**Kick-off: AC servo motor, 1.5 kW at 2000 r/min**

Our customer sells servo amplifiers to machine-tool and robot builders, and has the matching motors made under contract. It needs a motor with a 17-bit absolute encoder to drive one axis. We plan for 20,000 a year.

**Output**
- 7.16 N m continuous and 21.6 N m peak, up to 3000 r/min.
- The 400 V class amplifier gives 251 V and 4.4 A at the rated point, and 13.2 A peak.
- Load inertia reaches 250 kg cm2 and may be at most 15 times the rotor's.
- The shaft takes 980 N across at its tip and 490 N along. Bearings should last 20,000 h at 2000 r/min under those loads.

**Fit**
- Flange 130 mm square, spigot 110 h7 x 3, four 9 mm holes on a 145 mm circle, with bolts tightened from behind.
- Shaft 24 h6, 50 mm usable, tip 55 mm from the flange face, keyway 8 N9 x 36, M8 thread in the end. Spigot true to the shaft within 0.1 mm.
- Existing cables plug in from above: MIL-DTL-5015 shell 22 (insert 22-23) for power and shell 20 (insert 20-29) for the encoder.
- At most 190 mm behind the flange face, 125 mm above the shaft axis, and 10 kg.

**Surroundings and service**
- IP65, with oil splashing the flange side.
- Continuous duty in 40 °C air, insulation class F.
- The encoder must count turns with the power off, on the amplifier's battery. A failed encoder must come off without disturbing the shaft's bearings.

**Maker**
The plant builds electric motors. Its winding machines lay wire with a needle that needs 2 mm of free passage. Final assembly is by hand.

**Design reasoning**

**What the numbers ask for**

At 2000 r/min, 7.16 N m is 1.5 kW. The amplifier gives 4.4 A for it, so I need 7.16 / 4.4 = 1.63 N m per ampere. The back-EMF that goes with that is 1.63 / √3 x 209 rad/s = 197 V between lines, so the 251 V leaves something for the winding's own drops.

The side load sets the bearings and the heat sets the housing. The length limit decides how the coils are wound.

**Twelve teeth, one coil on each**

A distributed winding gives a smoother field, but its end turns cross a pole pitch and overlap. For eight poles I would allow 25 mm at each end of the stack. Coils wound on single teeth stand only 10 mm proud. The 30 mm difference would take my 189 mm body to 219 mm, over the limit, so I take twelve slots, eight poles and tooth coils.

The stack is 160 sheets of 0.5 mm electrical steel, 80 mm long with an 80 mm bore. Rated torque then asks for a shear in the gap of 7.16 / (2π x 0.04² x 0.08) = 8.9 kPa, and peak for 27 kPa. Each coil has 48 turns of 0.85 mm wire, with four coils in series to a phase. The current density is 4.4 / 0.567 = 7.8 A/mm2. The coils leave 2.4 mm between them at the narrowest point, which passes the needle. With 3% off for leakage at the ends, I estimate 7.8 N m at 4.4 A and 22.5 N m at 13.2 A with warm magnets, still to be tested.

Creased film lines the slots and stands 3 mm proud at both ends. Moulded PPS caps carry the turns over the ends of the teeth. A ring-shaped circuit board on the rear caps joins the 24 coil ends, so no wires have to be spliced and sleeved by hand.

**A rotor that is heavy on purpose**

A load of 250 kg cm2 at 15 to 1 needs a rotor of at least 16.7. Steel 70 mm across and 80 mm long weighs 2.42 kg and gives 14.8 kg cm2. Sixteen magnets of 23.1 g at about 37 mm radius add 5.1, so I have 19.9. Windows through half of the ring between 40 and 60 mm diameter would make the rotor 0.5 kg lighter, but they take 3.2 away. The shaft's ends and the small pieces add about 0.9, so 17.6 would be left. That passes, but only just, and I would cut windows only if the mass went over 10 kg. The core stays solid.

The magnets lie in two rows, offset by 7.5°. Twelve slots and eight poles cog every 15°, so half a period of offset cancels the main ripple. A moulded spacer with fingers sets the pitch and the offset, so they don't depend on the assembler's eye. At 3000 r/min each magnet pulls outward with 0.0231 x 0.0367 x 314² = 84 N. A glass band 0.3 mm thick holds them and leaves a gap of 0.7 mm to the stator.

**Holding the stator in a hot aluminium frame**

Frame and flange could be one casting, which saves a joint and a seal. But I want the stator shrunk in, for heat flow and torque. The largest grip, 0.18 mm on 120, stresses the wall to 0.18 / 120 x 70,000 = 105 MPa on average. I estimate about 210 MPa under the corner notches, where the wall is 3 mm. Cast without heat treatment, A380 yields at about 160 MPa and A356 lower still, and both stretch little before they crack. So the frame is an extrusion in 6063-T6, which is more ductile. It is sawn and bored, and clamped between two brackets by four M5 x 148 bolts.

The bonded stack is ground to 120.15 mm. Aluminium outgrows steel by 1.37 µm per kelvin here, so at 95 °C about 0.04 mm of the smallest grip is left. That still holds more than 250 N m by friction. A spring pin in a notch of the stack guides it into the hot frame.

The corner notches let a key reach the mounting bolts, with 9 mm free round each bolt's centre.

The front bracket has a 12 mm flange, too thick to pressure die-cast soundly, so it is gravity die-cast in A356 with 1 mm of machining stock. The rear bracket, connector box, encoder base and cover are thinner and are pressure die-cast in A380, with draft. At 20,000 a year they all carry their dies.

**Bearings and the path of the thrust**

The front bearing locates the shaft and the rear one slides, so the shaft can grow with heat. Their centres are 120 mm apart, and the tip is 72 mm ahead of the front one. Then 980 N at the tip puts 980 x 192 / 120 = 1570 N on the front bearing and 590 N on the rear.

A 6206 (30 x 62 x 16, about 19.5 kN) would give (19.5 / 1.57)³ = 1900 million turns, or about 16,000 h at 2000 r/min, even without thrust. That is short of the target, so the front bearing is a 6306 (30 x 72 x 19, about 26.7 kN). Its retaining screws lie 40 mm from the axis, and beside the coil caps, which begin at 41.1 mm, their ears would have no room. So the stack sits 13.5 mm further back than a 6206 would need, with the caps 3 mm behind the ears. Side load and full thrust together count as about 1.83 kN on the 6306, which gives (26.7 / 1.83)³ = 3100 million turns, or 26,000 h. That counts only fatigue. With the frame at 95 °C the sealed-in grease may give out sooner, so its life must still be checked for both bearings.

Rearward thrust goes from a circlip on the shaft into the inner ring, through the balls to the outer ring, and into a steel retainer held by three M5 screws. Forward thrust goes from the shaft's collar through the bearing to the bracket's shoulder. At the rear, a 6204 slides against a 90 N wave washer. An O-ring in its seat keeps the outer ring from creeping round.

The shaft is C45. Its weakest section in bending is the 23.5 mm relief at the output shoulder, with 980 N x 50 mm = 49 N m and 38 MPa before any notch factor. A factor of 3 makes that about 115 MPa, where smooth C45 bears about 280 in rotating bending.

**An encoder with its own bearings**

The simple layout puts the code disc on the motor's shaft. The gap between disc and mask is 0.6 mm, though, and the play at the circlip is 0.05 mm nominal and up to 0.26 mm with a thin ring and clip. The 490 N thrust overcomes the wave washer, so that play would reach the optics. A bent, hot shaft would also move the track.

So the encoder is a unit of its own: a stainless hub in two small preloaded bearings, turned by an Oldham disc between two tongues. This also answers the service demand, as the unit lifts off the rear bracket while the motor's bearings stay put. A ring magnet on the hub serves the turn count. Two magnetic latches on the back of the board, a quarter turn apart, feel it pass. I estimate 10 mT there, and they switch at 2 mT. A counter beside them adds up the turns, and all three run on the amplifier's battery when the power is off.

The disc's track is centred to 0.003 mm at 22 mm radius, which is 0.5 arcminute of error. That is about three 17-bit steps. The brief sets no accuracy, so the customer must still say whether this will do.

**Keeping oil and water out**

O-rings of 1.5 mm cord sit in both bracket registers, under the encoder base and in its cover. In the registers they are squeezed by 0.35 mm, or 23%. Gaskets lie under the connector box and both receptacles. The three retainer screws come through the spigot's face, so each has a sealing washer. A nitrile lip seal, 30 x 45 x 7, faces its sprung lip toward the machine's oil.

**Leads**

Three 1.25 mm2 leads rise from the connection board through a silicone bush in the frame. They coil once in the box, so that the power receptacle lifts 30 mm for soldering. The earth lead has its own screw in the frame. The encoder harness hangs in a loop and unplugs with the cover 60 mm off.

**Building it**

The stator goes into the hot frame first. The front bearing is retained in its bracket in the open, then pressed on the shaft by its inner ring. The magnets are glued unmagnetised, and the rotor is magnetised after balancing. Rotor and front bracket enter the stator together, on a guide against the magnets' sideways pull that is still to be designed, then the rear bracket closes the frame. The box, its leads and the encoder follow.

**Check against the brief**

- Continuous torque and the 251 V limit: to be tested. I estimate 7.8 N m, and 243 V at the rated load.
- Peak torque: not shown yet, and to be tested. A 75 mm stack would give 21.7 N m before end leakage, which takes a few per cent; 3% would leave 21.0. The 80 mm stack gives 21.7 x 80 / 75 x 0.97 = 22.5 N m, which is only 4% above the need, and magnets vary. If the first motors fall short, they need a stronger magnet grade.
- 3000 r/min: to be tested; I estimate 348 V with cold magnets and no load, from a 400 V class amplifier. The voltage under rated and peak torque at that speed must still be worked out and set against what the amplifier gives.
- Inertia: met, 250 / 19.9 = 12.6 to 1.
- Shaft load: met for strength, notches included. Bearing life: met for fatigue, 26,000 h against 20,000, with the side load at the tip and full thrust as well. The grease's life is still to be checked.
- Size: met, 188.7 mm of 190 behind the flange over the labels and 111 mm of 125 above the axis. Mass: to be weighed; I calculate 9.8 kg of 10.
- Flange, shaft and plugs: met as given, with spigot 110 h7 x 3, four 9 mm holes on 145 mm, shaft 24 h6 x 50, keyway 8 N9 x 36, M8 thread, and inserts 22-23 and 20-29. Running true within 0.1 mm: to be measured. The registers have about 0.04 mm of play at most.
- IP65: to be tested.
- Class F at 40 °C: to be tested, with about 93 W of copper loss when hot. The connection board needs a laminate rated for 155 °C, as common FR4 stops at 130 °C. The encoder board may reach 91 to 97 °C, so its parts are rated for 105 °C. That rules out JST GH plugs and sockets, which are rated for only 85 °C, and I use Molex PicoBlade.
- 17 bits: to be tested. Turn count: to be tested. The latches get 10 / 2 = 5 times the field that they need, by my estimate.
- Encoder exchange: met, though a new unit must have its angle to the magnets stored.
- Needle passage: met, 2.4 mm against 2.
- Volume: the dies and moulds suit 20,000 a year.

The frame's estimated 210 MPa at the largest grip is above the 170 MPa that 6063-T6 guarantees, so the skin under the notches may yield a little and give up some grip. Before release the frame needs a stronger alloy, such as 6082-T6 with 250 MPa, or a thicker wall there. I want the grip measured on the first frames too.

**Next**

The first motors must show what is still to be tested above. I want them weighed as well, because 9.8 kg leaves only 0.2 kg to the limit. Windows in the core would give back 0.5 kg.

design.py (build123d, millimetres) builds the pieces and their assembly, and ends with product, the parts list, where each made piece names the folder of its shop programs. Its other words: bodies: what moves as one, the first standing still; joins: how the copies of a body hold; joints: a tree, each at 0 in the pose drawn; cables: drawn only; order: each copy with the way it comes from, and how far; show: about six seconds of the product at work; stands: false if it is held, hung or bolted down; mounted: what a wall, door or bench holds; in_place: wound, tied or threaded where it sits; carries: the load of its use; yearly: how many are made in a year; spec: the ratings, loads, sizes and flows of such a product; drives: what moves each axis; tolerances: datums, sizes and fits that matter, by piece. Part 1 of 3:

FILE: design.py
"""AC servo motor, 1.5 kW at 2000 r/min, 130 mm flange, with a 17-bit absolute encoder.

Round pieces are drawn as seen from the shaft end: z along the shaft, y up.
"""
import math
from functools import cache

from build123d import *


# Mounting face: 130 mm servo flange, spigot 110 h7
SIDE = 130
AXIS_HEIGHT = SIDE / 2
CORNER_D = 165
FLANGE_T = 12
SPIGOT_D, SPIGOT_H = 110, 3
MOUNT_PCD, MOUNT_D = 145, 9
RING_GROOVE_D, RING_GROOVE_W, RING_GROOVE_DEEP, RING_GROOVE_BREAK = 100, 2, 1, 0.2

# Stations along the shaft, from the flange face
FRAME_FRONT = -15.5
FRAME_L = 129
FRAME_REAR = FRAME_FRONT - FRAME_L
REAR_T = 4.5
BASE_AT = FRAME_REAR - REAR_T
BASE_T = 5
COVER_AT = BASE_AT - BASE_T
COVER_L = 34.5
BACK = COVER_AT - COVER_L

# Castings; their ribs and bosses meet the walls without a die maker's fillets
STOCK, POUR_STOCK = 0.5, 1  # left on faces that are machined: pressure and gravity die casting
DRAFT_OUT, DRAFT_IN = 1, 3
LEAD_IN, EDGE_BREAK = 0.5, 0.4
REGISTER_PLAY, PILOT_PLAY, COVER_PLAY = 0.01, 0.02, 0.08  # of the end brackets, the encoder base and its cover

# Frame
NOTCH_AT, NOTCH_R = 41.5, 11
EDGE_R, SEAM = 1.5, 0.5  # the chamfers on both ends show as seams
GROOVE_PAIRS_APART, GROOVE_PITCH, GROOVE_W, GROOVE_DEEP = 46, 6, 3, 2.5
TIE_PCD, TIE_ANGLE, TIE_L = 134, 60, 148
TIE_WAY_D = 6
FRONT_REGISTER_D, STATOR_SEAT_D, REAR_REGISTER_D = 121, 120, 118
REGISTER_L = 5
LEAD_SLOT_L, LEAD_SLOT_W, LEAD_SLOT_R = 4.5, 17, 2.1
BUSH_L, BUSH_COLLAR, BUSH_COLLAR_T, BUSH_GRIP = 6, 1.5, 1, 0.15
EARTH_AT, LUG_TURN = -99, 135  # the lug's seat is kept free of paint

# Spring pins 3 x 6: one guides the stator in, three clock the brackets and the encoder
PIN_D, PIN_L, PIN_PROUD = 3, 6, 2
PIN_WAY_D, PIN_WAY_DEEP = 3.3, 2.4
FRAME_PIN_R, FRAME_PIN_ANGLE, BASE_PIN_R = 66, 246, 39
STATOR_PIN_AT, STATOR_PIN_PROUD = -116.5, 1.5

# O-rings of 1.5 mm cord
CORD, GLAND_W, GLAND_DEEP = 1.5, 2, 1.15
GLAND_LAND = 1.2  # from a register's shoulder to its groove

# Screws, by thread: pitch, tap drill, clearance hole
PITCH = {3: 0.5, 4: 0.7, 5: 0.8, 8: 1.25}
TAP_DRILL = {3: 2.5, 4: 3.3, 5: 4.2, 8: 6.8}
CLEAR = {3: 3.4, 4: 4.5, 5: 5.5}
CAP_HEAD = {3: (5.5, 2.5), 4: (7, 3), 5: (8.5, 4)}  # ISO 4762: head, key
PAN_HEAD = {3: (5.6, 2.4), 4: (8, 3.1)}  # ISO 7045: head, height
SPRING_WASHER = {3: (3.1, 6.2, 0.8), 4: (4.1, 7.6, 0.9), 5: (5.1, 9.2, 1.2)}  # DIN 127 B
PLAIN_WASHER = {3: (3.2, 7, 0.5), 5: (5.3, 10, 1)}  # ISO 7089
SEALING_WASHER = (5.7, 10, 1)  # bonded seal M5

# Bearings and shaft seals: bore, outside, width
FRONT_BEARING, FRONT_BEARING_AT = (30, 72, 19), -7.5  # 6306
REAR_BEARING, REAR_BEARING_AT = (20, 47, 14), -130  # 6204
FRONT_BEARING_END = FRONT_BEARING_AT - FRONT_BEARING[2]
REAR_BEARING_END = REAR_BEARING_AT - REAR_BEARING[2]
OIL_SEAL, OIL_SEAL_FLOOR = (30, 45, 7), -4.5
ENCODER_BEARING = (8, 16, 5)  # 688
WAVE_WASHER, WAVE_HIGH = (39.2, 46.6, 0.6), 2.2  # 3.9 high when free
ENCODER_WAVE_WASHER, ENCODER_WAVE_HIGH = (12.8, 15.6, 0.2), 0.9  # 1.9 high when free
SHIM = (37, 46.8, 0.3)  # DIN 988, 37 x 47: keeps the wave washer off the aluminium
CIRCLIP_GROOVE_D, CIRCLIP_GROOVE_W, CIRCLIP_T = 28.6, 1.6, 1.5  # DIN 471, 30 x 1.5
CIRCLIP_FLANK = FRONT_BEARING_AT + CIRCLIP_T + 0.05
E_CLIP = (6, 12, 0.7)  # DIN 6799: groove, outside, thickness

# Front bracket
RETAINER_PCD, RETAINER_SCREW_L = 80, 28
COUNTERBORE_D, COUNTERBORE_FLOOR = 15, -3.5
FRONT_THROAT_D, FRONT_RELIEF_D = 41, 63
RETAINER_D, RETAINER_BORE, RETAINER_T, RETAINER_EAR_R = 78, 54, 5, 5  # its three ears face the coils' caps, 3 away
RETAINER_PILOT_D, RETAINER_PILOT_L = FRONT_BEARING[1] + 0.1, 1.5  # it centres on the outer ring
RETAINER_AT = FRONT_BEARING_END + RETAINER_PILOT_L
FRONT_BOSS_D, FRONT_BOSS_END = 79, RETAINER_AT + 0.3  # clear of the retainer, so that this clamps the outer ring
FRONT_RIM_D, FRONT_FLOOR = 114, -1
RIB_T = 3

# Rear bracket; z from its joint with the frame
REAR_RIM_D, REAR_FLOOR = 111, -0.5
REAR_BOSS_D, REAR_BOSS_END = 55, REAR_BEARING_AT - FRAME_REAR + 0.5
WAVE_SEAT = REAR_BEARING_END - WAVE_HIGH - SHIM[2] - FRAME_REAR
CREEP_GLAND_AT, CREEP_GLAND_DEEP = 4, 1.3  # an O-ring keeps the sliding outer ring from creeping round
PILOT_D, PILOT_END, REAR_THROAT_D = 24, -8.5, 19
COVER_BOSS_END, COVER_TAP_DEEP = 5, 6.2  # blind, as they lie outside the O-rings

# Stator
STACK_FRONT, SHEETS, SHEET_T = -43.5, 160, 0.5
STACK_L = SHEETS * SHEET_T
STACK_REAR = STACK_FRONT - STACK_L
SLOTS, POLES = 12, 8
STATOR_GRIP = 0.15  # shrunk in at 180 C; at least 0.04 is left with the frame at 95 C, which holds over 250 N m
STATOR_D, STATOR_BORE = STATOR_SEAT_D + STATOR_GRIP, 80
TOOTH_W, TOOTH_TIP, TOOTH_NECK, YOKE = 10, 40.2, 42.3, 53  # the last three: from the axis
SLOT_OPENING = 2.8
KEY_NOTCH_W, KEY_NOTCH_DEEP = 4, 1.8
LINER_T, LINER_R, CUFF = 0.25, 0.3, 3  # a liner stands 3 proud of the stack at both ends: the creepage to earth
LINER_L = STACK_L + 2 * CUFF
WEDGE_T, WEDGE_W, WEDGE_R = 0.5, 8, 2
INSULATOR_WALL, INSULATOR_CAP, INSULATOR_H = 1.6, CUFF + 1, 10.5
OUTER_CHEEK_T, OUTER_CHEEK_W = 2, 24
PEG_AT, PEG_D, PEG_L, PEG_HOLE_D = YOKE + OUTER_CHEEK_T / 2, 1.8, 3, 2
TURNS, WIRE_D = 48, 0.85  # with the magnets at 100 C: 7.8 N m at 4.4 A and 22.5 at 13.2 A; 116 V a 1000 r/min cold
COIL_IN, COIL_OUT, COIL_BUILD = 42.7, 52.5, (4.9, 6)  # the enamelled wire fills 62% of it; 2.4 stays free for the winding needle
TAIL_X, TAIL_Y = 49.5, 10  # the phase leads pass between the top coil's two joints
STAR_BOARD_AT = STACK_REAR - INSULATOR_H
STAR_BOARD_D, STAR_BOARD_BORE, BOARD_T = 110, 69, 1.6
TERMINAL_Y, TERMINAL_PITCH, TERMINAL_PIN_D, TERMINAL_LIFT, TERMINAL_L = 38.5, 5.8, 1.6, 1.5, 6
LEAD_AT, LEAD_D = STAR_BOARD_AT - BOARD_T - TERMINAL_LIFT, 2  # 1.25 mm2, ETFE, 600 V

# Rotor
SHAFT_D, SHAFT_OUT, SHAFT_USABLE = 24, 55, 50  # 24 h6
KEYWAY_W, KEYWAY_DEEP, KEYWAY_L, KEYWAY_FROM_TIP = 7.98, 4.1, 36, 5  # DIN 6885 A: 8 N9 wide and 4 +0.2 deep, cut to the middle of both bands
TIP_THREAD_DEEP = 20
SEAT_GRIP = 0.01  # the bearing seats are so much over size as drawn
K5, M5, N9 = [-0.008, 0.001], [-0.002, 0.007], [-0.016, 0.02]  # bands about the sizes as drawn: rear seat, front seat, keyway
COLLAR_D, CORE_SEAT_D, ABUTMENT_D = 37, 32.05, 26
RELIEF_W, RELIEF_DEEP = 2, 0.25
TONGUE_W, TONGUE_L, STUB_D = 5, 3, 15  # for the encoder's coupling
SHAFT_END = REAR_BEARING_END - 1 - TONGUE_L
CENTRE_D, CENTRE_MOUTH, CENTRE_DEEP = 2, 4, 4
CORE_D, CORE_BORE = 70, 32
MAGNET_T, MAGNET_EDGE, MAGNET_ARC, MAGNET_SKEW = 4, 1.5, 39, 7.5
SPACER_D, SPACER_T, SPACER_BARB, SPACER_SLIT = 76, 1.6, 0.3, 1
FINGER_W, FINGER_T, FINGER_L = 3.55, 1.8, 5
SPACER_GROOVE_D, SPACER_GROOVE_W = CORE_D - 2 * SPACER_BARB - 0.1, SPACER_T + 0.1
MAGNET_L = (STACK_L - SPACER_T) / 2
GLUE = 0.03
BAND_T = 0.3  # the tape is drawn as a round sleeve on the magnets' crowns
PUTTY_D, PUTTY_H, PUTTY_R = 7, 1.5, 23

# Encoder base and cover
FOOT_W, FOOT_H, FOOT_CORNER_D, FOOT_T = 79, 85, 97, 8.5
COVER_SCREW_X, COVER_SCREW_Y, COVER_SCREW_L = 27.5, 35, 14
COVER_NOTCH_W, COVER_EAR_T = 9, 3
CUP_D, CUP_DRAFT, CUP_EDGE_R = 78, 0.75, 1.5
CUP_BORE, CUP_BORE_L, CUP_FLOOR_T = 72, 6.5, 2.5
NECK_W, NECK_TOP, NECK_LIP, NECK_LIP_FOOT = 39.5, 58, 4.5, 43.3  # its lip reaches over the base
NECK_HOLE_D, NECK_HOLE_Y, NECK_HOLE_DEEP = 3, 46, 3
NECK_POCKET, NECK_FLOOR, NECK_TAP_DEEP = 33, 45.5, 7
BASE_RING_L, BASE_RING_BORE, BASE_GLAND_D = 5.5, 66, 69
POST_PCD, POST_ANGLE, POST_D, POST_TAP_DEEP = 59, 90, 6.5, 7

PILOT_RECESS = 4.5
SHROUD_BORE, SHROUD_T, SHROUD_GAP = 53, 1.7, 0.6  # with the board, it shuts the disc off from the harness

# Encoder: a unit on two bearings of its own, turned through an Oldham coupling
COUPLING_D, COUPLING_L, COUPLING_SLOT, COUPLING_GRIP, COUPLING_FLOAT = 16, 7, 2.7, 0.03, 0.7
COUPLING_AT = SHAFT_END + TONGUE_L - COUPLING_FLOAT
HUB_AT = COUPLING_AT - COUPLING_L - COUPLING_FLOAT + TONGUE_L  # the tip of its tongue
ENCODER_BEARINGS_AT = [HUB_AT - 5 - k * (ENCODER_BEARING[2] + ENCODER_WAVE_HIGH) for k in (0, 1)]
ENCODER_BEARINGS_END = ENCODER_BEARINGS_AT[1] - ENCODER_BEARING[2]
ENCODER_SEAT_D, ENCODER_LIP_D, ENCODER_BOSS_D, ENCODER_BOSS_END = ENCODER_BEARING[1] + 0.02, 14, 22, -17  # the outer rings are bonded in
TRACK_R = 22
DISC_D, DISC_BORE, DISC_T, DISC_AT = 50, 18, 1, -168.5
HUB_D = DISC_BORE - 0.6  # the disc has 0.3 all round, to be centred on its track
HUB_SEAT_D, HUB_SHOULDER_D, HUB_FLANGE_D, HUB_FLANGE_T, HUB_RELIEF_W = ENCODER_BEARING[0] + 0.004, 10.4, 28, 1.5, 1
COUNT_MAGNET, COUNT_MAGNET_SUNK = (8, 15, 2.5), 0.8
BOARD_HOLE_D = 4  # the board has 0.5 all round on its screws, to be aligned to the disc
LAMP_BOSS_D, LAMP_BOSS_END, LAMP_SEAT, LAMP_SEAT_D, LAMP_SLOT = 9, -16, -12.5, 5.5, 3
LAMP_LEAD_L, LAMP_LEADS_APART, LAMP_WIRES_R, LAMP_SOCKET_R, LAMP_NOTCH_R = 2, 1.6, 31.5, 25.5, 30
ARRAY, MASK, OPTICAL_GAP = (6, 8, 1.6), (4, 5, 0.5), 0.6
ENCODER_BOARD_AT, ENCODER_BOARD_D = DISC_AT - DISC_T - OPTICAL_GAP - MASK[2] - ARRAY[2], 68
SOCKET_Y, SOCKET, PLUG, PLUG_PITCH, PLUG_GRIP = 12, (4.5, 4.3, 4.1), (2.5, 2.8, 5.7), 1.25, 0.04  # Molex PicoBlade; each further way adds one pitch
TURN_SENSOR, TURN_SENSOR_R, TURN_COUNTER, TURN_COUNTER_Y = (2.9, 2.4, 1.1), 9, (4, 4, 0.9), -15  # on the board's rear; they feel the ring magnet through it

# Connector box and receptacles (MIL-DTL-5015 box mounting, shells 22 and 20)
GASKET_T, GASKET_SET = 1, 0.8  # free, and squeezed
POWER_AT, POWER_TOP = -120, 111
SIGNAL_AT, SIGNAL_TOP = BACK + 19.5, 80.5
BOX_FOOT, BOX_TOP = SIDE / 2 + GASKET_SET, 88
BOX_H = BOX_TOP - BOX_FOOT
BOX_ROWS = [(0, 21.3, 32), (8, 21.1, 31.2), (16, 20.9, 29), (BOX_H, 20.75, 26)]  # height, half width, nose
BOX_TAIL, BOX_TAIL_R, BOX_NOSE_R = 1.2, 2, 5  # the tail is so much longer than half the width
BOX_WALL, BOX_MOUTH_D = 3, 33
BOX_BOSS_D, BOX_BOSS_R = 11, 5  # each pillar's foot squeezes 2 of gasket between its screw's hole and the leads' room
BOX_CORE_D, BOX_SHUT_OFF = 3.6, BOX_H / 2  # the pillars are cored from both ends, and drilled through
BOND_PAD_D = 5.4  # bare pads reach through both gaskets: they set the squeeze, and earth box and receptacle to the frame
BOND_HOLE_D = BOND_PAD_D + 0.2
POWER = dict(thread=34.9, flange=40.5, holes=31.8, flange_t=2.7, high=POWER_TOP - BOX_TOP - GASKET_SET, tail=31.8, pin=2.4)  # 1 3/8-18 UNEF
SIGNAL = dict(thread=31.75, flange=38.1, holes=29.4, flange_t=2.5, high=SIGNAL_TOP - NECK_TOP - GASKET_SET, tail=28.6, pin=1.6)  # 1 1/4-18 UNEF
THREAD_PITCH, THREAD_DEEP = 25.4 / 18, 0.75
SHELL_WALL, INSERT_FACE, TAIL_L, CUP_L, CONTACT_L = 3, 6, 8, 4, 12
LUG_T, LUG_L, LUG_BARREL_D = 0.8, 12, 3.4

# Labels: width, height
LABEL_T, LABEL_R = 0.2, 0.5
RATING_LABEL, APPROVAL_LABEL, ENCODER_LABEL = (29, 24), (38, 13), (22, 18)
APPROVAL_LABEL_Y = 21.5

UP = (Align.CENTER, Align.CENTER, Align.MIN)
DOWN = (Align.CENTER, Align.CENTER, Align.MAX)


def polar(radius, degrees):
    return radius * math.cos(math.radians(degrees)), radius * math.sin(math.radians(degrees))


def circle_of(diameter, count, start):
    return [polar(diameter / 2, start + 360 * k / count) for k in range(count)]


def corners_of(x, y):
    return [(x, y), (-x, y), (-x, -y), (x, -y)]


def lean(length, degrees):
    return length * math.tan(math.radians(degrees))


MOUNT_HOLES = circle_of(MOUNT_PCD, 4, 45)
TIE_BOLTS = circle_of(TIE_PCD, 4, TIE_ANGLE)
RETAINER_SCREWS = circle_of(RETAINER_PCD, 3, 90)
FRAME_PIN, BASE_PIN = polar(FRAME_PIN_R, FRAME_PIN_ANGLE), (0, -BASE_PIN_R)
POSTS = circle_of(POST_PCD, 3, POST_ANGLE)
COVER_SCREWS = corners_of(COVER_SCREW_X, COVER_SCREW_Y)
POWER_SCREWS = corners_of(POWER["holes"] / 2, POWER["holes"] / 2)
SIGNAL_SCREWS = corners_of(SIGNAL["holes"] / 2, SIGNAL["holes"] / 2)
POWER_PIN_PCD, POWER_PIN_ANGLES = 17.4, [90 + 360 * (k - 1) / 7 for k in range(7)]
POWER_PINS = [polar(POWER_PIN_PCD / 2, a) for a in POWER_PIN_ANGLES] + [(0, 0)]  # A to H, insert 22-23
SIGNAL_PINS = circle_of(18.4, 12, 45) + circle_of(8.6, 4, 135) + [(0, 0)]  # A to T, insert 20-29
TEETH = [360 * k / SLOTS for k in range(SLOTS)]
TERMINALS = [(k * TERMINAL_PITCH, TERMINAL_Y) for k in (-1, 0, 1)]
MAGNET_ANGLES = [[360 * k / POLES + row * MAGNET_SKEW / 2 for k in range(POLES)] for row in (-1, 1)]  # front row, rear row
BOX_TAP_DEEP = 5.9


# ---------------------------------------------------------------- sketches

def outline(corners, plane=Plane.XY):
    """A closed outline through corners; a third number rounds that corner."""
    with BuildSketch(plane) as sketch:
        with BuildLine():
            Polyline(*[c[:2] for c in corners], close=True)
        make_face()
        for c in corners:
            if len(c) == 3:
                fillet(sketch.vertices().sort_by_distance((c[0], c[1], 0))[0], c[2])
    return sketch.sketch


def half_section(*corners):
    """An outline of (radius, z), to revolve about z."""
    return outline(corners, Plane.XZ)


def discs(places, diameter, z):
    with BuildSketch(Plane.XY.offset(z)) as sketch:
        with Locations(*places):
            Circle(diameter / 2)
    return sketch.sketch


def spokes(inner, outer, width, angles, z):
    with BuildSketch(Plane.XY.offset(z)) as sketch:
        with Locations(*[Location(polar((inner + outer) / 2, a), a) for a in angles]):
            Rectangle(outer - inner, width)
    return sketch.sketch


def cut_square(width, height, corner_d, z):
    """A rectangle whose corners are turned off to a circle."""
    with BuildSketch(Plane.XY.offset(z)) as sketch:
        Rectangle(width, height)
        Circle(corner_d / 2, mode=Mode.INTERSECT)
        fillet(sketch.vertices(), 3)
    return sketch.sketch


def four_times(quarter):
    return [(x * c - y * s, x * s + y * c, r) for c, s in ((1, 0), (0, 1), (-1, 0), (0, -1)) for x, y, r in quarter]


def body_corners():
    """The notched square of the frame and the rear bracket."""
    return four_times([(SIDE / 2, NOTCH_AT, EDGE_R), (NOTCH_AT, NOTCH_AT, NOTCH_R), (NOTCH_AT, SIDE / 2, EDGE_R)])


def register(diameter, shoulder, end, play=REGISTER_PLAY):
    """Corners of a turned register with an O-ring groove, from its shoulder to its chamfered end."""
    way, r = math.copysign(1, end - shoulder), (diameter - play) / 2
    near, far, root = shoulder + way * GLAND_LAND, shoulder + way * (GLAND_LAND + GLAND_W), diameter / 2 - GLAND_DEEP
    return [(r, shoulder), (r, near), (root, near), (root, far), (r, far), (r, end - way * LEAD_IN), (r - LEAD_IN, end)]


def beside(line, off):
    """A line of corners, moved by off to its left."""
    lefts = [Vector(a[1] - b[1], b[0] - a[0]).normalized() for a, b in zip(line, line[1:])]
    shifts = [(a + b) * (off / (1 + a.dot(b))) for a, b in zip(lefts[:1] + lefts, lefts + lefts[-1:])]
    return [(c[0] + s.X, c[1] + s.Y, *c[2:]) for c, s in zip(line, shifts)]


def folded(line, thick):
    """The section of a strip that lies to the left of a line and turns left; a third number is a fold's inside radius."""
    return outline([(x, y, *[r + thick for r in fold]) for x, y, *fold in line] + beside(line, thick)[::-1])


def beside_tongue(z):
    """What is milled away on both sides of a coupling's tongue."""
    with BuildSketch(Plane.XY.offset(z)) as sketch:
        with GridLocations(TONGUE_W + COUPLING_D, 0, 2, 1):
            Rectangle(COUPLING_D, COUPLING_D)
    return sketch.sketch


# ---------------------------------------------------------------- housing

FRONT_REGISTER_END = FRAME_FRONT - REGISTER_L
FRONT_SHUT_OFF = OIL_SEAL_FLOOR - 1  # where the two halves of the die meet in the bore


@cache
def front_bracket_casting():
    seal, throat, seat = OIL_SEAL[1] / 2 - POUR_STOCK, FRONT_THROAT_D / 2 - POUR_STOCK, FRONT_BEARING[1] / 2 - POUR_STOCK
    face, joint, rim_end, boss_end = SPIGOT_H + POUR_STOCK, FRAME_FRONT - POUR_STOCK, FRONT_REGISTER_END - POUR_STOCK, FRONT_BOSS_END - POUR_STOCK
    rim, boss = FRONT_RIM_D / 2, FRONT_BOSS_D / 2
    with BuildPart() as casting:
        extrude(cut_square(SIDE, SIDE, CORNER_D, POUR_STOCK), amount=-POUR_STOCK + joint, taper=DRAFT_OUT)
        # corner notches, for the heads of the mounting bolts
        with BuildSketch(Plane.XY.offset(joint)):
            with GridLocations(2 * NOTCH_AT + 40, 2 * NOTCH_AT + 40, 2, 2):
                RectangleRounded(40, 40, NOTCH_R)
        notches = extrude(amount=-joint - FLANGE_T, taper=2, mode=Mode.PRIVATE)
        add(fillet_of(notches, -FLANGE_T, 2), mode=Mode.SUBTRACT)
        # spigot, register and bearing boss
        revolve(half_section((0, face), (SPIGOT_D / 2 + POUR_STOCK, face), (SPIGOT_D / 2 + POUR_STOCK + 0.2, POUR_STOCK), (0, POUR_STOCK)), Axis.Z)
        revolve(half_section((0, joint), (FRONT_REGISTER_D / 2 + POUR_STOCK + 0.2, joint), (FRONT_REGISTER_D / 2 + POUR_STOCK, rim_end), (rim - 5, rim_end), (rim - 5, boss_end), (0, boss_end)), Axis.Z)
        # room for the coil ends
        revolve(half_section((boss, boss_end), (boss + 0.9, FRONT_FLOOR, 2), (rim - 3.6, FRONT_FLOOR, 2), (rim - 0.6, FRONT_FLOOR - 4, 2), (rim, rim_end), (rim, boss_end)), Axis.Z, mode=Mode.SUBTRACT)
        extrude(spokes(boss - 1, rim + 1, RIB_T + 0.6, range(30, 360, 60), FRONT_FLOOR + 0.5), amount=-14, taper=2)
        extrude(discs(RETAINER_SCREWS, COUNTERBORE_D + 6, FRONT_FLOOR + 0.5), amount=-7, taper=DRAFT_IN)
        extrude(discs(RETAINER_SCREWS, 11.2, FRONT_FLOOR), amount=boss_end - FRONT_FLOOR, taper=1.5)
        # cored bore and counterbores
        revolve(half_section((0, face), (seal, face), (seal - 0.45, OIL_SEAL_FLOOR + POUR_STOCK), (throat, OIL_SEAL_FLOOR + POUR_STOCK), (throat - 0.1, FRONT_SHUT_OFF), (throat, FRONT_BEARING_AT + 0.5),
                             (FRONT_RELIEF_D / 2 - 2, FRONT_BEARING_AT + 0.5), (FRONT_RELIEF_D / 2 - 1, FRONT_BEARING_AT - POUR_STOCK), (seat - 0.7, FRONT_BEARING_AT - POUR_STOCK), (seat, boss_end), (0, boss_end)), Axis.Z, mode=Mode.SUBTRACT)
        extrude(discs(RETAINER_SCREWS, COUNTERBORE_D - 2 * POUR_STOCK, face), amount=COUNTERBORE_FLOOR + POUR_STOCK - face, taper=4, mode=Mode.SUBTRACT)
    return casting.part


def fillet_of(solids, z, radius):
    """The solids, each with its edges at height z rounded."""
    return [s.fillet(radius, s.edges().filter_by_position(Axis.Z, z - 0.01, z + 0.01)) for s in solids.solids()]


def make_front_bracket():
    seal, throat, seat, far = OIL_SEAL[1] / 2, FRONT_THROAT_D / 2, FRONT_BEARING[1] / 2, CORNER_D / 2 + 2
    with BuildPart() as bracket:
        add(front_bracket_casting())
        # flange face and spigot
        revolve(half_section((far, 0), (SPIGOT_D / 2, 0), (SPIGOT_D / 2, SPIGOT_H - LEAD_IN), (SPIGOT_D / 2 - LEAD_IN, SPIGOT_H), (0, SPIGOT_H), (0, 5), (far, 5)), Axis.Z, mode=Mode.SUBTRACT)
        chamfer(bracket.faces().filter_by(Plane.XY).sort_by_distance((MOUNT_PCD / 2, 0, 0))[0].outer_wire().edges(), EDGE_BREAK)
        # joint face, register and boss face
        revolve(half_section((far, FRAME_FRONT), *register(FRONT_REGISTER_D, FRAME_FRONT, FRONT_REGISTER_END), (48, FRONT_REGISTER_END), (48, FRONT_BOSS_END), (0, FRONT_BOSS_END), (0, -26), (far, -26)), Axis.Z, mode=Mode.SUBTRACT)
        # seats of the oil seal and the bearing
        revolve(half_section((0, SPIGOT_H), (seal + LEAD_IN, SPIGOT_H), (seal, SPIGOT_H - 1), (seal, OIL_SEAL_FLOOR), (throat, OIL_SEAL_FLOOR), (throat, FRONT_BEARING_AT + 1.5), (FRONT_RELIEF_D / 2, FRONT_BEARING_AT + 1.5),
                             (FRONT_RELIEF_D / 2, FRONT_BEARING_AT), (seat, FRONT_BEARING_AT), (seat, FRONT_BOSS_END + LEAD_IN), (seat + LEAD_IN, FRONT_BOSS_END), (0, FRONT_BOSS_END)), Axis.Z, mode=Mode.SUBTRACT)
        with BuildSketch(Plane.XY.offset(SPIGOT_H)):
            Circle((RING_GROOVE_D + RING_GROOVE_W) / 2)
            Circle((RING_GROOVE_D - RING_GROOVE_W) / 2, mode=Mode.SUBTRACT)
        extrude(amount=-RING_GROOVE_DEEP, mode=Mode.SUBTRACT)
        chamfer(bracket.edges(Select.LAST).group_by(Axis.Z)[-1], RING_GROOVE_BREAK)
        # holes, each with its open edges broken
        with Locations(*MOUNT_HOLES, *[Location((x, y, -FLANGE_T), (180, 0, 0)) for x, y in MOUNT_HOLES]):
            CounterSinkHole(MOUNT_D / 2, MOUNT_D / 2 + EDGE_BREAK, counter_sink_angle=90)
        with Locations(*TIE_BOLTS):
            CounterSinkHole(5 / 2, 5 / 2 + EDGE_BREAK, counter_sink_angle=90)
        with Locations(*[(x, y, SPIGOT_H) for x, y in RETAINER_SCREWS]):
            CounterBoreHole(CLEAR[5] / 2, COUNTERBORE_D / 2, SPIGOT_H - COUNTERBORE_FLOOR)
        chamfer(bracket.edges(Select.LAST).group_by(Axis.Z)[-1], EDGE_BREAK)
        extrude(discs([FRAME_PIN], PIN_WAY_D, FRAME_FRONT), amount=PIN_WAY_DEEP, mode=Mode.SUBTRACT)
    return bracket.part


TIE_WAYS = TIE_BOLTS + circle_of(TIE_PCD, 4, 90 - TIE_ANGLE)  # the second four keep the walls even
FRAME_RAW_BORE = REAR_REGISTER_D - 1.5


def frame_corners():
    """The extruded section: the notched square with two pairs of grooves in its left and right sides."""
    middles = [pair * GROOVE_PAIRS_APART / 2 + k * GROOVE_PITCH / 2 for pair in (-1, 1) for k in (-1, 1)]
    top, floor = SIDE / 2, SIDE / 2 - GROOVE_DEEP
    side = [(x, y + way * GROOVE_W / 2, 0.5) for y in middles for x, way in ((top, -1), (floor, -1), (floor, 1), (top, 1))]
    half = side + body_corners()[:6]
    return half + [(-x, -y, r) for x, y, r in half]


def frame_envelope():
    """The frame without its grooves, chamfered at both ends."""
    with BuildPart() as envelope:
        extrude(outline(body_corners()), amount=FRAME_L, dir=(0, 0, -1))
        ends = envelope.edges().group_by(Axis.Z)
        chamfer(ends[0] + ends[-1], SEAM)
    return envelope.part


def frame_bore():
    """Corners of the bore, from the front register over the stator's seat to its shoulder."""
    front, seat = FRONT_REGISTER_D / 2, STATOR_SEAT_D / 2
    return [(front + LEAD_IN, 0), (front, -1), (front, -REGISTER_L - 0.5), (seat, -REGISTER_L - 2), (seat, STACK_REAR - FRAME_FRONT)]


def make_frame():
    seat, rear, shoulder = STATOR_SEAT_D / 2, REAR_REGISTER_D / 2, STACK_REAR - FRAME_FRONT
    with BuildPart() as frame:
        extrude(outline(frame_corners()), amount=FRAME_L, dir=(0, 0, -1))
        add(frame_envelope(), mode=Mode.INTERSECT)
        with Locations(*TIE_WAYS):
            Hole(TIE_WAY_D / 2)
        # both registers, the stator's seat with its shoulder, and the brackets' pins
        revolve(half_section((0, 0), *frame_bore()[:-1], (seat, shoulder + RELIEF_W), (seat + RELIEF_DEEP, shoulder + RELIEF_W), (seat + RELIEF_DEEP, shoulder),
                             (rear, shoulder), (rear, 1 - FRAME_L), (rear + LEAD_IN, -FRAME_L), (0, -FRAME_L)), Axis.Z, mode=Mode.SUBTRACT)
        for end in (0, -FRAME_L):
            extrude(discs([FRAME_PIN], PIN_D, end), amount=PIN_L - PIN_PROUD, both=True, mode=Mode.SUBTRACT)
        # under the connector box: lead slot, box screws, earth screw and stator pin
        top = Plane((0, SIDE / 2, -FRAME_FRONT), x_dir=(0, 0, 1), z_dir=(0, 1, 0))
        with BuildSketch(top):
            with Locations((LEAD_AT, 0)):
                RectangleRounded(LEAD_SLOT_L, LEAD_SLOT_W, LEAD_SLOT_R)
        extrude(amount=-10, mode=Mode.SUBTRACT)
        with Locations(top):
            with Locations(*[(POWER_AT + x, y) for x, y in POWER_SCREWS]):
                Hole(3 / 2, BOX_TAP_DEEP)
            with Locations((EARTH_AT, 0)):
                Hole(4 / 2, 10)
            with Locations((STATOR_PIN_AT, 0)):
                Hole(PIN_D / 2, 10)
    return frame.part


REAR_SHUT_OFF = (WAVE_SEAT + PILOT_END) / 2


@cache
def rear_bracket_casting():
    seat, throat = REAR_BEARING[1] / 2 - STOCK, REAR_THROAT_D / 2 - STOCK
    back, rim_end, boss_end, pilot_end = -REAR_T - STOCK, REGISTER_L + STOCK, REAR_BOSS_END + STOCK, PILOT_END - STOCK
    rim, boss = REAR_RIM_D / 2, REAR_BOSS_D / 2
    with BuildPart() as casting:
        extrude(outline(body_corners(), Plane.XY.offset(STOCK)), amount=STOCK - back, dir=(0, 0, -1), taper=2)
        chamfer(casting.edges().group_by(Axis.Z)[0], STOCK + 0.5)
        revolve(half_section((0, back), (PILOT_D / 2 + STOCK + 0.25, back), (PILOT_D / 2 + STOCK, pilot_end), (0, pilot_end)), Axis.Z)
        # register, bearing boss, ribs and screw bosses
        revolve(half_section((0, STOCK), (REAR_REGISTER_D / 2 + STOCK + 0.2, STOCK), (REAR_REGISTER_D / 2 + STOCK, rim_end), (rim - 5, rim_end), (rim - 5, boss_end), (0, boss_end)), Axis.Z)
        revolve(half_section((boss, boss_end), (boss + 0.7, REAR_FLOOR, 1.5), (rim - 0.45, REAR_FLOOR, 1.5), (rim, rim_end), (rim, boss_end)), Axis.Z, mode=Mode.SUBTRACT)
        extrude(spokes(boss - 1, rim + 1, RIB_T + 0.4, range(30, 360, 60), REAR_FLOOR - 0.5), amount=3.5, taper=5)
        extrude(discs([BASE_PIN], 7, REAR_FLOOR - 0.5), amount=4, taper=5)
        extrude(discs(COVER_SCREWS, 9, REAR_FLOOR - 0.5), amount=COVER_BOSS_END - REAR_FLOOR + 0.5, taper=5)
        revolve(half_section((0, boss_end), (seat, boss_end), (seat - 0.7, WAVE_SEAT + STOCK), (throat, WAVE_SEAT + STOCK), (throat - 0.3, REAR_SHUT_OFF), (throat, pilot_end), (0, pilot_end)), Axis.Z, mode=Mode.SUBTRACT)
    return casting.part


def make_rear_bracket():
    seat, throat, pilot, far = REAR_BEARING[1] / 2, REAR_THROAT_D / 2, (PILOT_D - PILOT_PLAY) / 2, CORNER_D / 2
    with BuildPart() as bracket:
        add(rear_bracket_casting())
        # joint face, register and boss face
        revolve(half_section((far, 0), *register(REAR_REGISTER_D, 0, REGISTER_L), (40, REGISTER_L), (40, REAR_BOSS_END), (0, REAR_BOSS_END), (0, 18), (far, 18)), Axis.Z, mode=Mode.SUBTRACT)
        # back face, with the pilot of the encoder base
        revolve(half_section((far, -REAR_T), (pilot, -REAR_T), (pilot, PILOT_END + LEAD_IN), (pilot - LEAD_IN, PILOT_END), (0, PILOT_END), (0, -13), (far, -13)), Axis.Z, mode=Mode.SUBTRACT)
        # seats of the bearing and the wave washer, the O-ring's groove, and the way for the coupling
        revolve(half_section((0, REAR_BOSS_END), (seat + LEAD_IN, REAR_BOSS_END), (seat, REAR_BOSS_END - LEAD_IN), (seat, WAVE_SEAT), (throat, WAVE_SEAT), (throat, PILOT_END), (0, PILOT_END)), Axis.Z, mode=Mode.SUBTRACT)
        extrude(discs([(0, 0)], REAR_BEARING[1] + 2 * CREEP_GLAND_DEEP, CREEP_GLAND_AT), amount=GLAND_W / 2, both=True, mode=Mode.SUBTRACT)
        with Locations(*TIE_BOLTS):
            Hole(CLEAR[5] / 2)
        extrude(discs(COVER_SCREWS, 4, -REAR_T), amount=COVER_TAP_DEEP, mode=Mode.SUBTRACT)
        extrude(discs([BASE_PIN], PIN_D, -REAR_T), amount=PIN_L - PIN_PROUD, mode=Mode.SUBTRACT)
        extrude(discs([FRAME_PIN], PIN_WAY_D, 0), amount=-PIN_WAY_DEEP, mode=Mode.SUBTRACT)
    return bracket.part


def retainer_outline():
    with BuildSketch() as sketch:
        Circle(RETAINER_D / 2)
        with Locations(*RETAINER_SCREWS):
            Circle(RETAINER_EAR_R)
        fillet([v for v in sketch.vertices() if abs(math.hypot(v.X, v.Y) - RETAINER_D / 2) < 0.01 and min(math.dist((v.X, v.Y), at) for at in RETAINER_SCREWS) < RETAINER_EAR_R + 0.01], RETAINER_EAR_R)
    return sketch.sketch


def make_bearing_retainer():
    pilot, floor = RETAINER_PILOT_D / 2, RETAINER_T - RETAINER_PILOT_L
    with BuildPart() as retainer:
        extrude(retainer_outline(), amount=RETAINER_T)
        Hole(RETAINER_BORE / 2)
        revolve(half_section((0, floor), (pilot, floor), (pilot, RETAINER_T - 0.3), (pilot + 0.3, RETAINER_T), (0, RETAINER_T)), Axis.Z, mode=Mode.SUBTRACT)
        with Locations(*RETAINER_SCREWS):
            Hole(5 / 2)
    return retainer.part


def box_corners(half, nose, inset=0.0):
    tail_r, nose_r = max(BOX_TAIL_R - inset, 1), BOX_NOSE_R - inset
    return [(nose - inset, inset - half, nose_r), (nose - inset, half - inset, nose_r), (inset - half - BOX_TAIL, half - inset, tail_r), (inset - half - BOX_TAIL, inset - half, tail_r)]


def box_room():
    """The room for the leads, with a pillar for each screw."""
    ceiling, screw = BOX_H - BOX_WALL, POWER["holes"] / 2
    near, far = screw - BOX_BOSS_D / 2, screw + 12
    with BuildPart() as room:
        loft([outline(box_corners(half - z / 60, nose - z / 30, BOX_WALL), Plane.XY.offset(z * ceiling / BOX_H)) for z, half, nose in BOX_ROWS])
        fillet(room.faces().sort_by(Axis.Z)[-1].edges(), 0.8)
        for side in (-1, 1):
            for x0, x1 in ((-far, -near), (near, screw + BOX_BOSS_D / 2)):
                pillar = [(x0, side * near, BOX_BOSS_R), (x1, side * near, BOX_BOSS_R), (x1, side * far), (x0, side * far)]
                extrude(outline(pillar, Plane.XY.offset(ceiling)), amount=ceiling, dir=(0, 0, -1), taper=2, mode=Mode.SUBTRACT)
    return room.part


@cache
def connector_box_casting():
    with BuildPart() as casting:
        loft([outline(box_corners(half, nose), Plane.XY.offset(z)) for z, half, nose in BOX_ROWS])
        add(box_room(), mode=Mode.SUBTRACT)
        extrude(discs([(0, 0)], BOX_MOUTH_D + 0.4, BOX_H), amount=-BOX_WALL, taper=4, mode=Mode.SUBTRACT)
        for z, high in ((0, -GASKET_SET), (BOX_H, GASKET_SET)):
            extrude(discs(POWER_SCREWS, BOND_PAD_D, z), amount=high, taper=DRAFT_IN)
            extrude(discs(POWER_SCREWS, BOX_CORE_D, z + high), amount=BOX_SHUT_OFF - z - high, taper=2.5, mode=Mode.SUBTRACT)
    return casting.part


def make_connector_box():
    with BuildPart() as box:
        add(connector_box_casting())
        with Locations(*POWER_SCREWS):
            Hole(CLEAR[3] / 2)
    return box.part


def box_gasket_opening():
    """Corners of the gasket's window, which passes inside the four screws."""
    _, half, nose = BOX_ROWS[0]
    wide, screw, ear, tail = half - 3.5, POWER["holes"] / 2, BOND_HOLE_D / 2 + 3, -half - BOX_TAIL + BOX_WALL
    upper = [(nose - 3.5, screw - ear, 2), (screw - ear, screw - ear, 3), (screw - ear, wide, 1.5), (ear - screw, wide, 1.5), (ear - screw, screw - ear, 3), (tail, screw - ear, 1.5)]
    return upper + [(x, -y, r) for x, y, r in reversed(upper)]


def make_box_gasket():
    with BuildPart() as gasket:
        extrude(outline(box_corners(*BOX_ROWS[0][1:])), amount=GASKET_T, dir=(0, 0, 1))
        extrude(outline(box_gasket_opening()), amount=GASKET_T, both=True, mode=Mode.SUBTRACT)
        with Locations(*POWER_SCREWS):
            Hole(BOND_HOLE_D / 2)
    return gasket.part


def make_label(size):
    with BuildPart() as label:
        with BuildSketch():
            RectangleRounded(*size, LABEL_R)
        extrude(amount=LABEL_T)
    return label.part


# ---------------------------------------------------------------- stator

def slot_corners():
    """The slot between the tooth on +x and the next, as its punch cuts it."""
    half = math.radians(180 / SLOTS)
    lip = lambda x: x * math.tan(half) - SLOT_OPENING / 2 / math.cos(half)
    near = [(STATOR_BORE / 2 - 3, lip(STATOR_BORE / 2 - 3), 0.5), (TOOTH_TIP, lip(TOOTH_TIP), 0.3), (TOOTH_NECK, TOOTH_W / 2, 0.5), (YOKE, TOOTH_W / 2, 0.5)]
    c, s = math.cos(2 * half), math.sin(2 * half)
    return near + [(YOKE, YOKE * math.tan(half), 2)] + [(x * c + y * s, x * s - y * c, r) for x, y, r in reversed(near)]


def key_notch_corners():
    floor, past = STATOR_SEAT_D / 2 - KEY_NOTCH_DEEP, STATOR_SEAT_D / 2 + 0.5
    return [(floor, -KEY_NOTCH_W / 2, 0.3), (past, -KEY_NOTCH_W / 2, 0.3), (past, KEY_NOTCH_W / 2, 0.3), (floor, KEY_NOTCH_W / 2, 0.3)]


def make_stator_lamination():
    slot, notch = outline(slot_corners()), outline(key_notch_corners())
    with BuildPart() as lamination:
        with BuildSketch():
            Circle(STATOR_D / 2)
            Circle(STATOR_BORE / 2, mode=Mode.SUBTRACT)
            with PolarLocations(0, SLOTS):
                add(slot, mode=Mode.SUBTRACT)
                add(notch, mode=Mode.SUBTRACT)
            with PolarLocations(PEG_AT, SLOTS):
                Circle(PEG_HOLE_D / 2, mode=Mode.SUBTRACT)
        extrude(amount=SHEET_T)
    return lamination.part


def liner_line():
    """The outside of a slot liner, from one lip of the slot round to the other; x is the slot's middle."""
    c, s = math.cos(math.pi / SLOTS), math.sin(math.pi / SLOTS)
    lip, neck, heel, middle, *rest = [(x * c + y * s, y * c - x * s) for x, y, _ in slot_corners()[1:-1]]
    return beside([lip, (*neck, LINER_R), (*heel, LINER_R), (*middle, 2), (*rest[0], LINER_R), (*rest[1], LINER_R), rest[2]], GLUE)


def wedge_line():
    """The wedge's face that lies on both lips of the liner."""
    (x0, y0), (x1, y1, _) = beside(liner_line(), LINER_T + GLUE)[:2]
    across = lambda y: x0 + (x1 - x0) * (y + y0) / (y0 - y1)
    return [(across(WEDGE_W / 2), WEDGE_W / 2), (across(0), 0, WEDGE_R), (across(WEDGE_W / 2), -WEDGE_W / 2)]


def make_slot_liner():
    with BuildPart() as liner:
        extrude(folded(liner_line(), LINER_T), amount=LINER_L / 2, both=True)
    return liner.part


def make_slot_wedge():
    with BuildPart() as wedge:
        extrude(folded(wedge_line(), WEDGE_T), amount=LINER_L / 2, both=True)
    return wedge.part


def make_tooth_insulator():
    """Caps a tooth between the cuffs of two liners: z = 0 lies on the stack's end, and a peg goes into it."""
    flank = TOOTH_W / 2
    with BuildPart() as insulator:
        # the saddle that the turns cross, cored from below
        extrude(outline([(-flank, 0), (flank, 0), (flank - 0.07, INSULATOR_CAP, 1), (0.07 - flank, INSULATOR_CAP, 1)], Plane.YZ.offset(COIL_IN - 0.5)), amount=YOKE - COIL_IN + 1, dir=(1, 0, 0))
        with BuildSketch():
            with Locations(((COIL_IN + YOKE) / 2, 0)):
                RectangleRounded(YOKE - COIL_IN - 0.4, TOOTH_W - 2 * INSULATOR_WALL, 1)
        extrude(amount=INSULATOR_CAP - INSULATOR_WALL, taper=2, mode=Mode.SUBTRACT)
        # inner and outer cheeks
        with BuildSketch():
            with Locations((COIL_IN - INSULATOR_WALL / 2, 0)):
                Rectangle(INSULATOR_WALL, TOOTH_W)
            with Locations((PEG_AT, 0)):
                Rectangle(OUTER_CHEEK_T, OUTER_CHEEK_W)
        extrude(amount=INSULATOR_H, taper=DRAFT_OUT)
        extrude(discs([(PEG_AT, 0)], PEG_D, 0), amount=-PEG_L, taper=DRAFT_OUT)
        chamfer(insulator.edges().sort_by(Axis.Z)[0], 0.3)
    return insulator.part


def make_coil():
    """The turns round one tooth, about the stack's middle, with both ends brought to the rear; drawn as one body"""
    wide, long, corner = TOOTH_W + 2 * (GLUE + LINER_T), STACK_L + 2 * INSULATOR_CAP, INSULATOR_CAP - CUFF
    with BuildPart() as coil:
        for x, build in zip((COIL_IN, COIL_OUT), COIL_BUILD):
            with BuildSketch(Plane.YZ.offset(x)):
                RectangleRounded(wide + 2 * build, long + 2 * build, corner + build)
        loft()
        with BuildSketch(Plane.YZ.offset(COIL_IN)):
            RectangleRounded(wide, long, corner)
        extrude(amount=COIL_OUT - COIL_IN, mode=Mode.SUBTRACT)
        extrude(discs([(TAIL_X, -TAIL_Y), (TAIL_X, TAIL_Y)], WIRE_D, -LINER_L / 2), amount=CUFF - INSULATOR_H - BOARD_T - 0.4)
    return coil.part


def coil_tails(tooth):
    """Where a coil's start and finish pass the connection board."""
    radius, off = math.hypot(TAIL_X, TAIL_Y), math.degrees(math.atan2(TAIL_Y, TAIL_X))
    return polar(radius, tooth - off), polar(radius, tooth + off)


def make_connection_board():
    with BuildPart() as board:
        with BuildSketch():
            Circle(STAR_BOARD_D / 2)
            Circle(STAR_BOARD_BORE / 2, mode=Mode.SUBTRACT)
        extrude(amount=BOARD_T)
        with Locations(*[tail for tooth in TEETH for tail in coil_tails(tooth)]):
            Hole((WIRE_D + 0.2) / 2)
        with Locations(*TERMINALS):
            Hole((TERMINAL_PIN_D + 0.2) / 2)
    return board.part


def make_lead_terminal():
    """Right-angle board-in crimp terminal: z = 0 on the board, the barrel along y."""
    with BuildPart() as terminal:
        Cylinder(TERMINAL_PIN_D / 2, BOARD_T + 0.6, align=DOWN)
        Box(2.6, 2.6, TERMINAL_LIFT + 1, align=UP)
        with BuildSketch(Plane((0, 0, TERMINAL_LIFT), x_dir=(1, 0, 0), z_dir=(0, 1, 0))):
            Circle(1.4)
        extrude(amount=TERMINAL_L)
    return terminal.part


def make_spring_pin():  # ISO 8752
    with BuildPart() as pin:
        Cylinder(PIN_D / 2, PIN_L, align=UP)
        chamfer(pin.edges().filter_by(GeomType.CIRCLE), 0.3)
        Hole(PIN_D / 2 - 0.6)
        Box(0.4, PIN_D, PIN_L, align=(Align.CENTER, Align.MAX, Align.MIN), mode=Mode.SUBTRACT)
    return pin.part

def make_lead_bush():
    """Plugs the frame's slot and grips the three leads; z = 0 lies on the frame."""
    long, corner = LEAD_SLOT_L + 2 * BUSH_GRIP, LEAD_SLOT_R + BUSH_GRIP
    with BuildPart() as bush:
        with BuildSketch():
            RectangleRounded(long, LEAD_SLOT_W + 2 * BUSH_GRIP, corner)
        extrude(amount=-BUSH_L)
        chamfer(bush.edges().group_by(Axis.Z)[0], 0.4)
        with BuildSketch():
            RectangleRounded(long, LEAD_SLOT_W + 2 * BUSH_COLLAR, corner)
        extrude(amount=BUSH_COLLAR_T)
        with GridLocations(0, TERMINAL_PITCH, 1, 3):
            Hole(LEAD_D / 2)  # they close on the leads as the bush is pressed in
    return bush.part


# ---------------------------------------------------------------- rotor

SHAFT_SHOULDER = SHAFT_OUT - SHAFT_USABLE
# the ground diameters: size, shoulder, far end
SHAFT_SEATS = {
    "output": (SHAFT_D, SHAFT_SHOULDER, SHAFT_OUT),
    "front bearing": (FRONT_BEARING[0] + SEAT_GRIP, FRONT_BEARING_END, SHAFT_SHOULDER),
    "core": (CORE_SEAT_D, STACK_FRONT, STACK_REAR),
    "rear bearing": (REAR_BEARING[0] + SEAT_GRIP, REAR_BEARING_AT, SHAFT_END + TONGUE_L),
}
SHAFT_LEADS = {"output": (1, 1), "front bearing": (1, 2), "core": (0.5, 1.5), "rear bearing": (0.5, 1)}  # lead-in: deep, long


def seat_corners(name):
    """A seat from its shoulder outward: relief groove, diameter, lead-in."""
    (d, shoulder, end), (deep, long) = SHAFT_SEATS[name], SHAFT_LEADS[name]
    way, r = math.copysign(1, end - shoulder), d / 2
    return [(r - RELIEF_DEEP, shoulder), (r - RELIEF_DEEP, shoulder + way * RELIEF_W), (r, shoulder + way * RELIEF_W), (r, end - way * long), (r - deep, end)]


def make_shaft():
    with BuildPart() as shaft:
        revolve(half_section((0, SHAFT_OUT), *reversed(seat_corners("front bearing") + seat_corners("output")), (COLLAR_D / 2, FRONT_BEARING_END), (COLLAR_D / 2, STACK_FRONT), *seat_corners("core"),
                             (ABUTMENT_D / 2, STACK_REAR), (ABUTMENT_D / 2, REAR_BEARING_AT), *seat_corners("rear bearing"), (STUB_D / 2, SHAFT_END + TONGUE_L), (STUB_D / 2, SHAFT_END), (0, SHAFT_END)), Axis.Z)
        extrude(beside_tongue(SHAFT_END), amount=TONGUE_L, mode=Mode.SUBTRACT)
        with BuildSketch(Plane.XY.offset(CIRCLIP_FLANK)):
            Circle(COLLAR_D / 2)
            Circle(CIRCLIP_GROOVE_D / 2, mode=Mode.SUBTRACT)
        extrude(amount=-CIRCLIP_GROOVE_W, mode=Mode.SUBTRACT)
        with BuildSketch(Plane((0, SHAFT_D / 2, SHAFT_OUT - KEYWAY_FROM_TIP - KEYWAY_L / 2), x_dir=(0, 0, 1), z_dir=(0, 1, 0))):
            SlotOverall(KEYWAY_L, KEYWAY_W)
        extrude(amount=-KEYWAY_DEEP, mode=Mode.SUBTRACT)
        # centre holes; the front one is tapped M8 for a pulley's screw
        revolve(half_section((0, SHAFT_OUT), (5, SHAFT_OUT), (4, SHAFT_OUT - 1), (4, SHAFT_OUT - TIP_THREAD_DEEP), (TAP_DRILL[8] / 2, SHAFT_OUT - TIP_THREAD_DEEP),
                             (TAP_DRILL[8] / 2, SHAFT_OUT - TIP_THREAD_DEEP - 4), (0, SHAFT_OUT - TIP_THREAD_DEEP - 6)), Axis.Z, mode=Mode.SUBTRACT)
        with Locations(Plane((0, 0, SHAFT_END), z_dir=(0, 0, -1))):
            CounterSinkHole(CENTRE_D / 2, CENTRE_MOUTH / 2, CENTRE_DEEP, 90)
    return shaft.part


def make_rotor_core():  # solid, for the motor's inertia
    with BuildPart() as core:
        Cylinder(CORE_D / 2, STACK_L, align=UP)
        Cylinder(CORE_BORE / 2, STACK_L, align=UP, mode=Mode.SUBTRACT)
        chamfer(core.edges().filter_by(GeomType.CIRCLE), LEAD_IN)
        with BuildSketch(Plane.XY.offset(STACK_L / 2)):
            Circle(CORE_D / 2)
            Circle(SPACER_GROOVE_D / 2, mode=Mode.SUBTRACT)
        extrude(amount=SPACER_GROOVE_W / 2, both=True, mode=Mode.SUBTRACT)
    return core.part


def make_magnet_spacer():
    """A slit ring that snaps into the core's groove; the magnets lie against it, and its fingers set their pitch and the skew of the two rows"""
    seat = CORE_D / 2 + GLUE
    with BuildPart() as spacer:
        Cylinder(SPACER_D / 2, SPACER_T)
        Hole(CORE_D / 2 - SPACER_BARB)
        Box(SPACER_D, SPACER_SLIT, SPACER_T, align=(Align.MIN, Align.CENTER, Align.CENTER), mode=Mode.SUBTRACT)
        for way, row in zip((1, -1), MAGNET_ANGLES):
            extrude(spokes(seat, seat + FINGER_T, FINGER_W, [a + 180 / POLES for a in row], way * SPACER_T / 2), amount=way * FINGER_L, taper=DRAFT_OUT)
    return spacer.part


def make_rotor_magnet():
    seat = CORE_D / 2 + GLUE
    with BuildPart() as magnet:
        with BuildSketch():
            with BuildLine():
                inner = ThreePointArc(polar(seat, -MAGNET_ARC / 2), (seat, 0), polar(seat, MAGNET_ARC / 2))
                outer = ThreePointArc(polar(seat + MAGNET_EDGE, -MAGNET_ARC / 2), (CORE_D / 2 + MAGNET_T, 0), polar(seat + MAGNET_EDGE, MAGNET_ARC / 2))
                Line(inner @ 0, outer @ 0)
                Line(inner @ 1, outer @ 1)
            make_face()
        extrude(amount=MAGNET_L)
    return magnet.part


def make_ring(bore, outside, high, edge=0):
    """Washers, the magnet band, the code disc and the ring magnet."""
    with BuildPart() as ring:
        Cylinder(outside / 2, high, align=UP)
        Cylinder(bore / 2, high, align=UP, mode=Mode.SUBTRACT)
        if edge:
            chamfer(ring.edges().filter_by(GeomType.CIRCLE), edge)
    return ring.part


def make_balance_putty():
    with BuildPart() as putty:
        Cylinder(PUTTY_D / 2, PUTTY_H, align=UP)
        fillet(putty.edges().sort_by(Axis.Z)[-1], 1.2)
    return putty.part


# ---------------------------------------------------------------- encoder

POST_END = ENCODER_BOARD_AT - BASE_AT
ENCODER_SEAT_FLOOR = ENCODER_BEARINGS_AT[0] - BASE_AT
BASE_SHUT_OFF = STOCK - PILOT_RECESS


@cache
def encoder_base_casting():
    joint, ring_end, ring = -BASE_T - STOCK, -BASE_T - BASE_RING_L - STOCK, BASE_RING_BORE / 2
    boss, seat, lip, pilot = ENCODER_BOSS_D / 2, ENCODER_SEAT_D / 2 - 0.3, ENCODER_LIP_D / 2 - STOCK, PILOT_D / 2 - STOCK
    shroud, shroud_end = SHROUD_BORE / 2, POST_END + SHROUD_GAP
    slant = lean(-BASE_T - shroud_end, 2.2)
    with BuildPart() as casting:
        extrude(cut_square(FOOT_W + 0.3, FOOT_H + 0.3, FOOT_CORNER_D + 0.3, STOCK), amount=STOCK - joint, dir=(0, 0, -1), taper=2)
        # the cover's register, the bearings' boss, the shroud with the board's posts, and the lamp's slotted boss
        revolve(half_section((0, joint), (CUP_BORE / 2 + STOCK + 0.2, joint), (CUP_BORE / 2 + STOCK, ring_end), (0, ring_end)), Axis.Z)
        revolve(half_section((0, ring_end), (ring, ring_end), (ring - 0.45, -BASE_T, 1), (0, -BASE_T)), Axis.Z, mode=Mode.SUBTRACT)
        revolve(half_section((0, -BASE_T), (boss + 4, -BASE_T), (boss, -BASE_T - 3.5, 2), (boss - 0.4, ENCODER_BOSS_END), (0, ENCODER_BOSS_END)), Axis.Z)
        revolve(half_section((shroud - slant, -BASE_T), (shroud + SHROUD_T + slant, -BASE_T), (shroud + SHROUD_T, shroud_end), (shroud, shroud_end)), Axis.Z)
        extrude(discs(POSTS, POST_D + 1.2, -BASE_T), amount=POST_END - STOCK + BASE_T, taper=1.7)
        with BuildSketch(Plane.XY.offset(-BASE_T)):
            with Locations((TRACK_R, 0)):
                Circle(LAMP_BOSS_D / 2 + 0.3)
                Rectangle(shroud + 1 - TRACK_R, LAMP_BOSS_D + 0.6, align=(Align.MIN, Align.CENTER))
        extrude(amount=LAMP_BOSS_END + BASE_T, taper=2)
        extrude(spokes(boss + 4, LAMP_WIRES_R, LAMP_SLOT + 2 * slant, [0], shroud_end), amount=-BASE_T - shroud_end, taper=2.2, mode=Mode.SUBTRACT)
        revolve(half_section((0, STOCK), (pilot, STOCK), (pilot - 0.35, BASE_SHUT_OFF), (lip - 0.2, BASE_SHUT_OFF), (lip, ENCODER_SEAT_FLOOR - STOCK), (seat - 0.5, ENCODER_SEAT_FLOOR - STOCK),
                             (seat, ENCODER_BOSS_END), (0, ENCODER_BOSS_END)), Axis.Z, mode=Mode.SUBTRACT)
    return casting.part


def encoder_seat():
    """Corners of the bore for the encoder's two bearings, from its mouth to the lip that they rest on."""
    seat, lip = ENCODER_SEAT_D / 2, ENCODER_LIP_D / 2
    return [(seat + LEAD_IN, ENCODER_BOSS_END), (seat, ENCODER_BOSS_END + LEAD_IN), (seat, ENCODER_SEAT_FLOOR), (lip, ENCODER_SEAT_FLOOR), (lip, BASE_SHUT_OFF)]
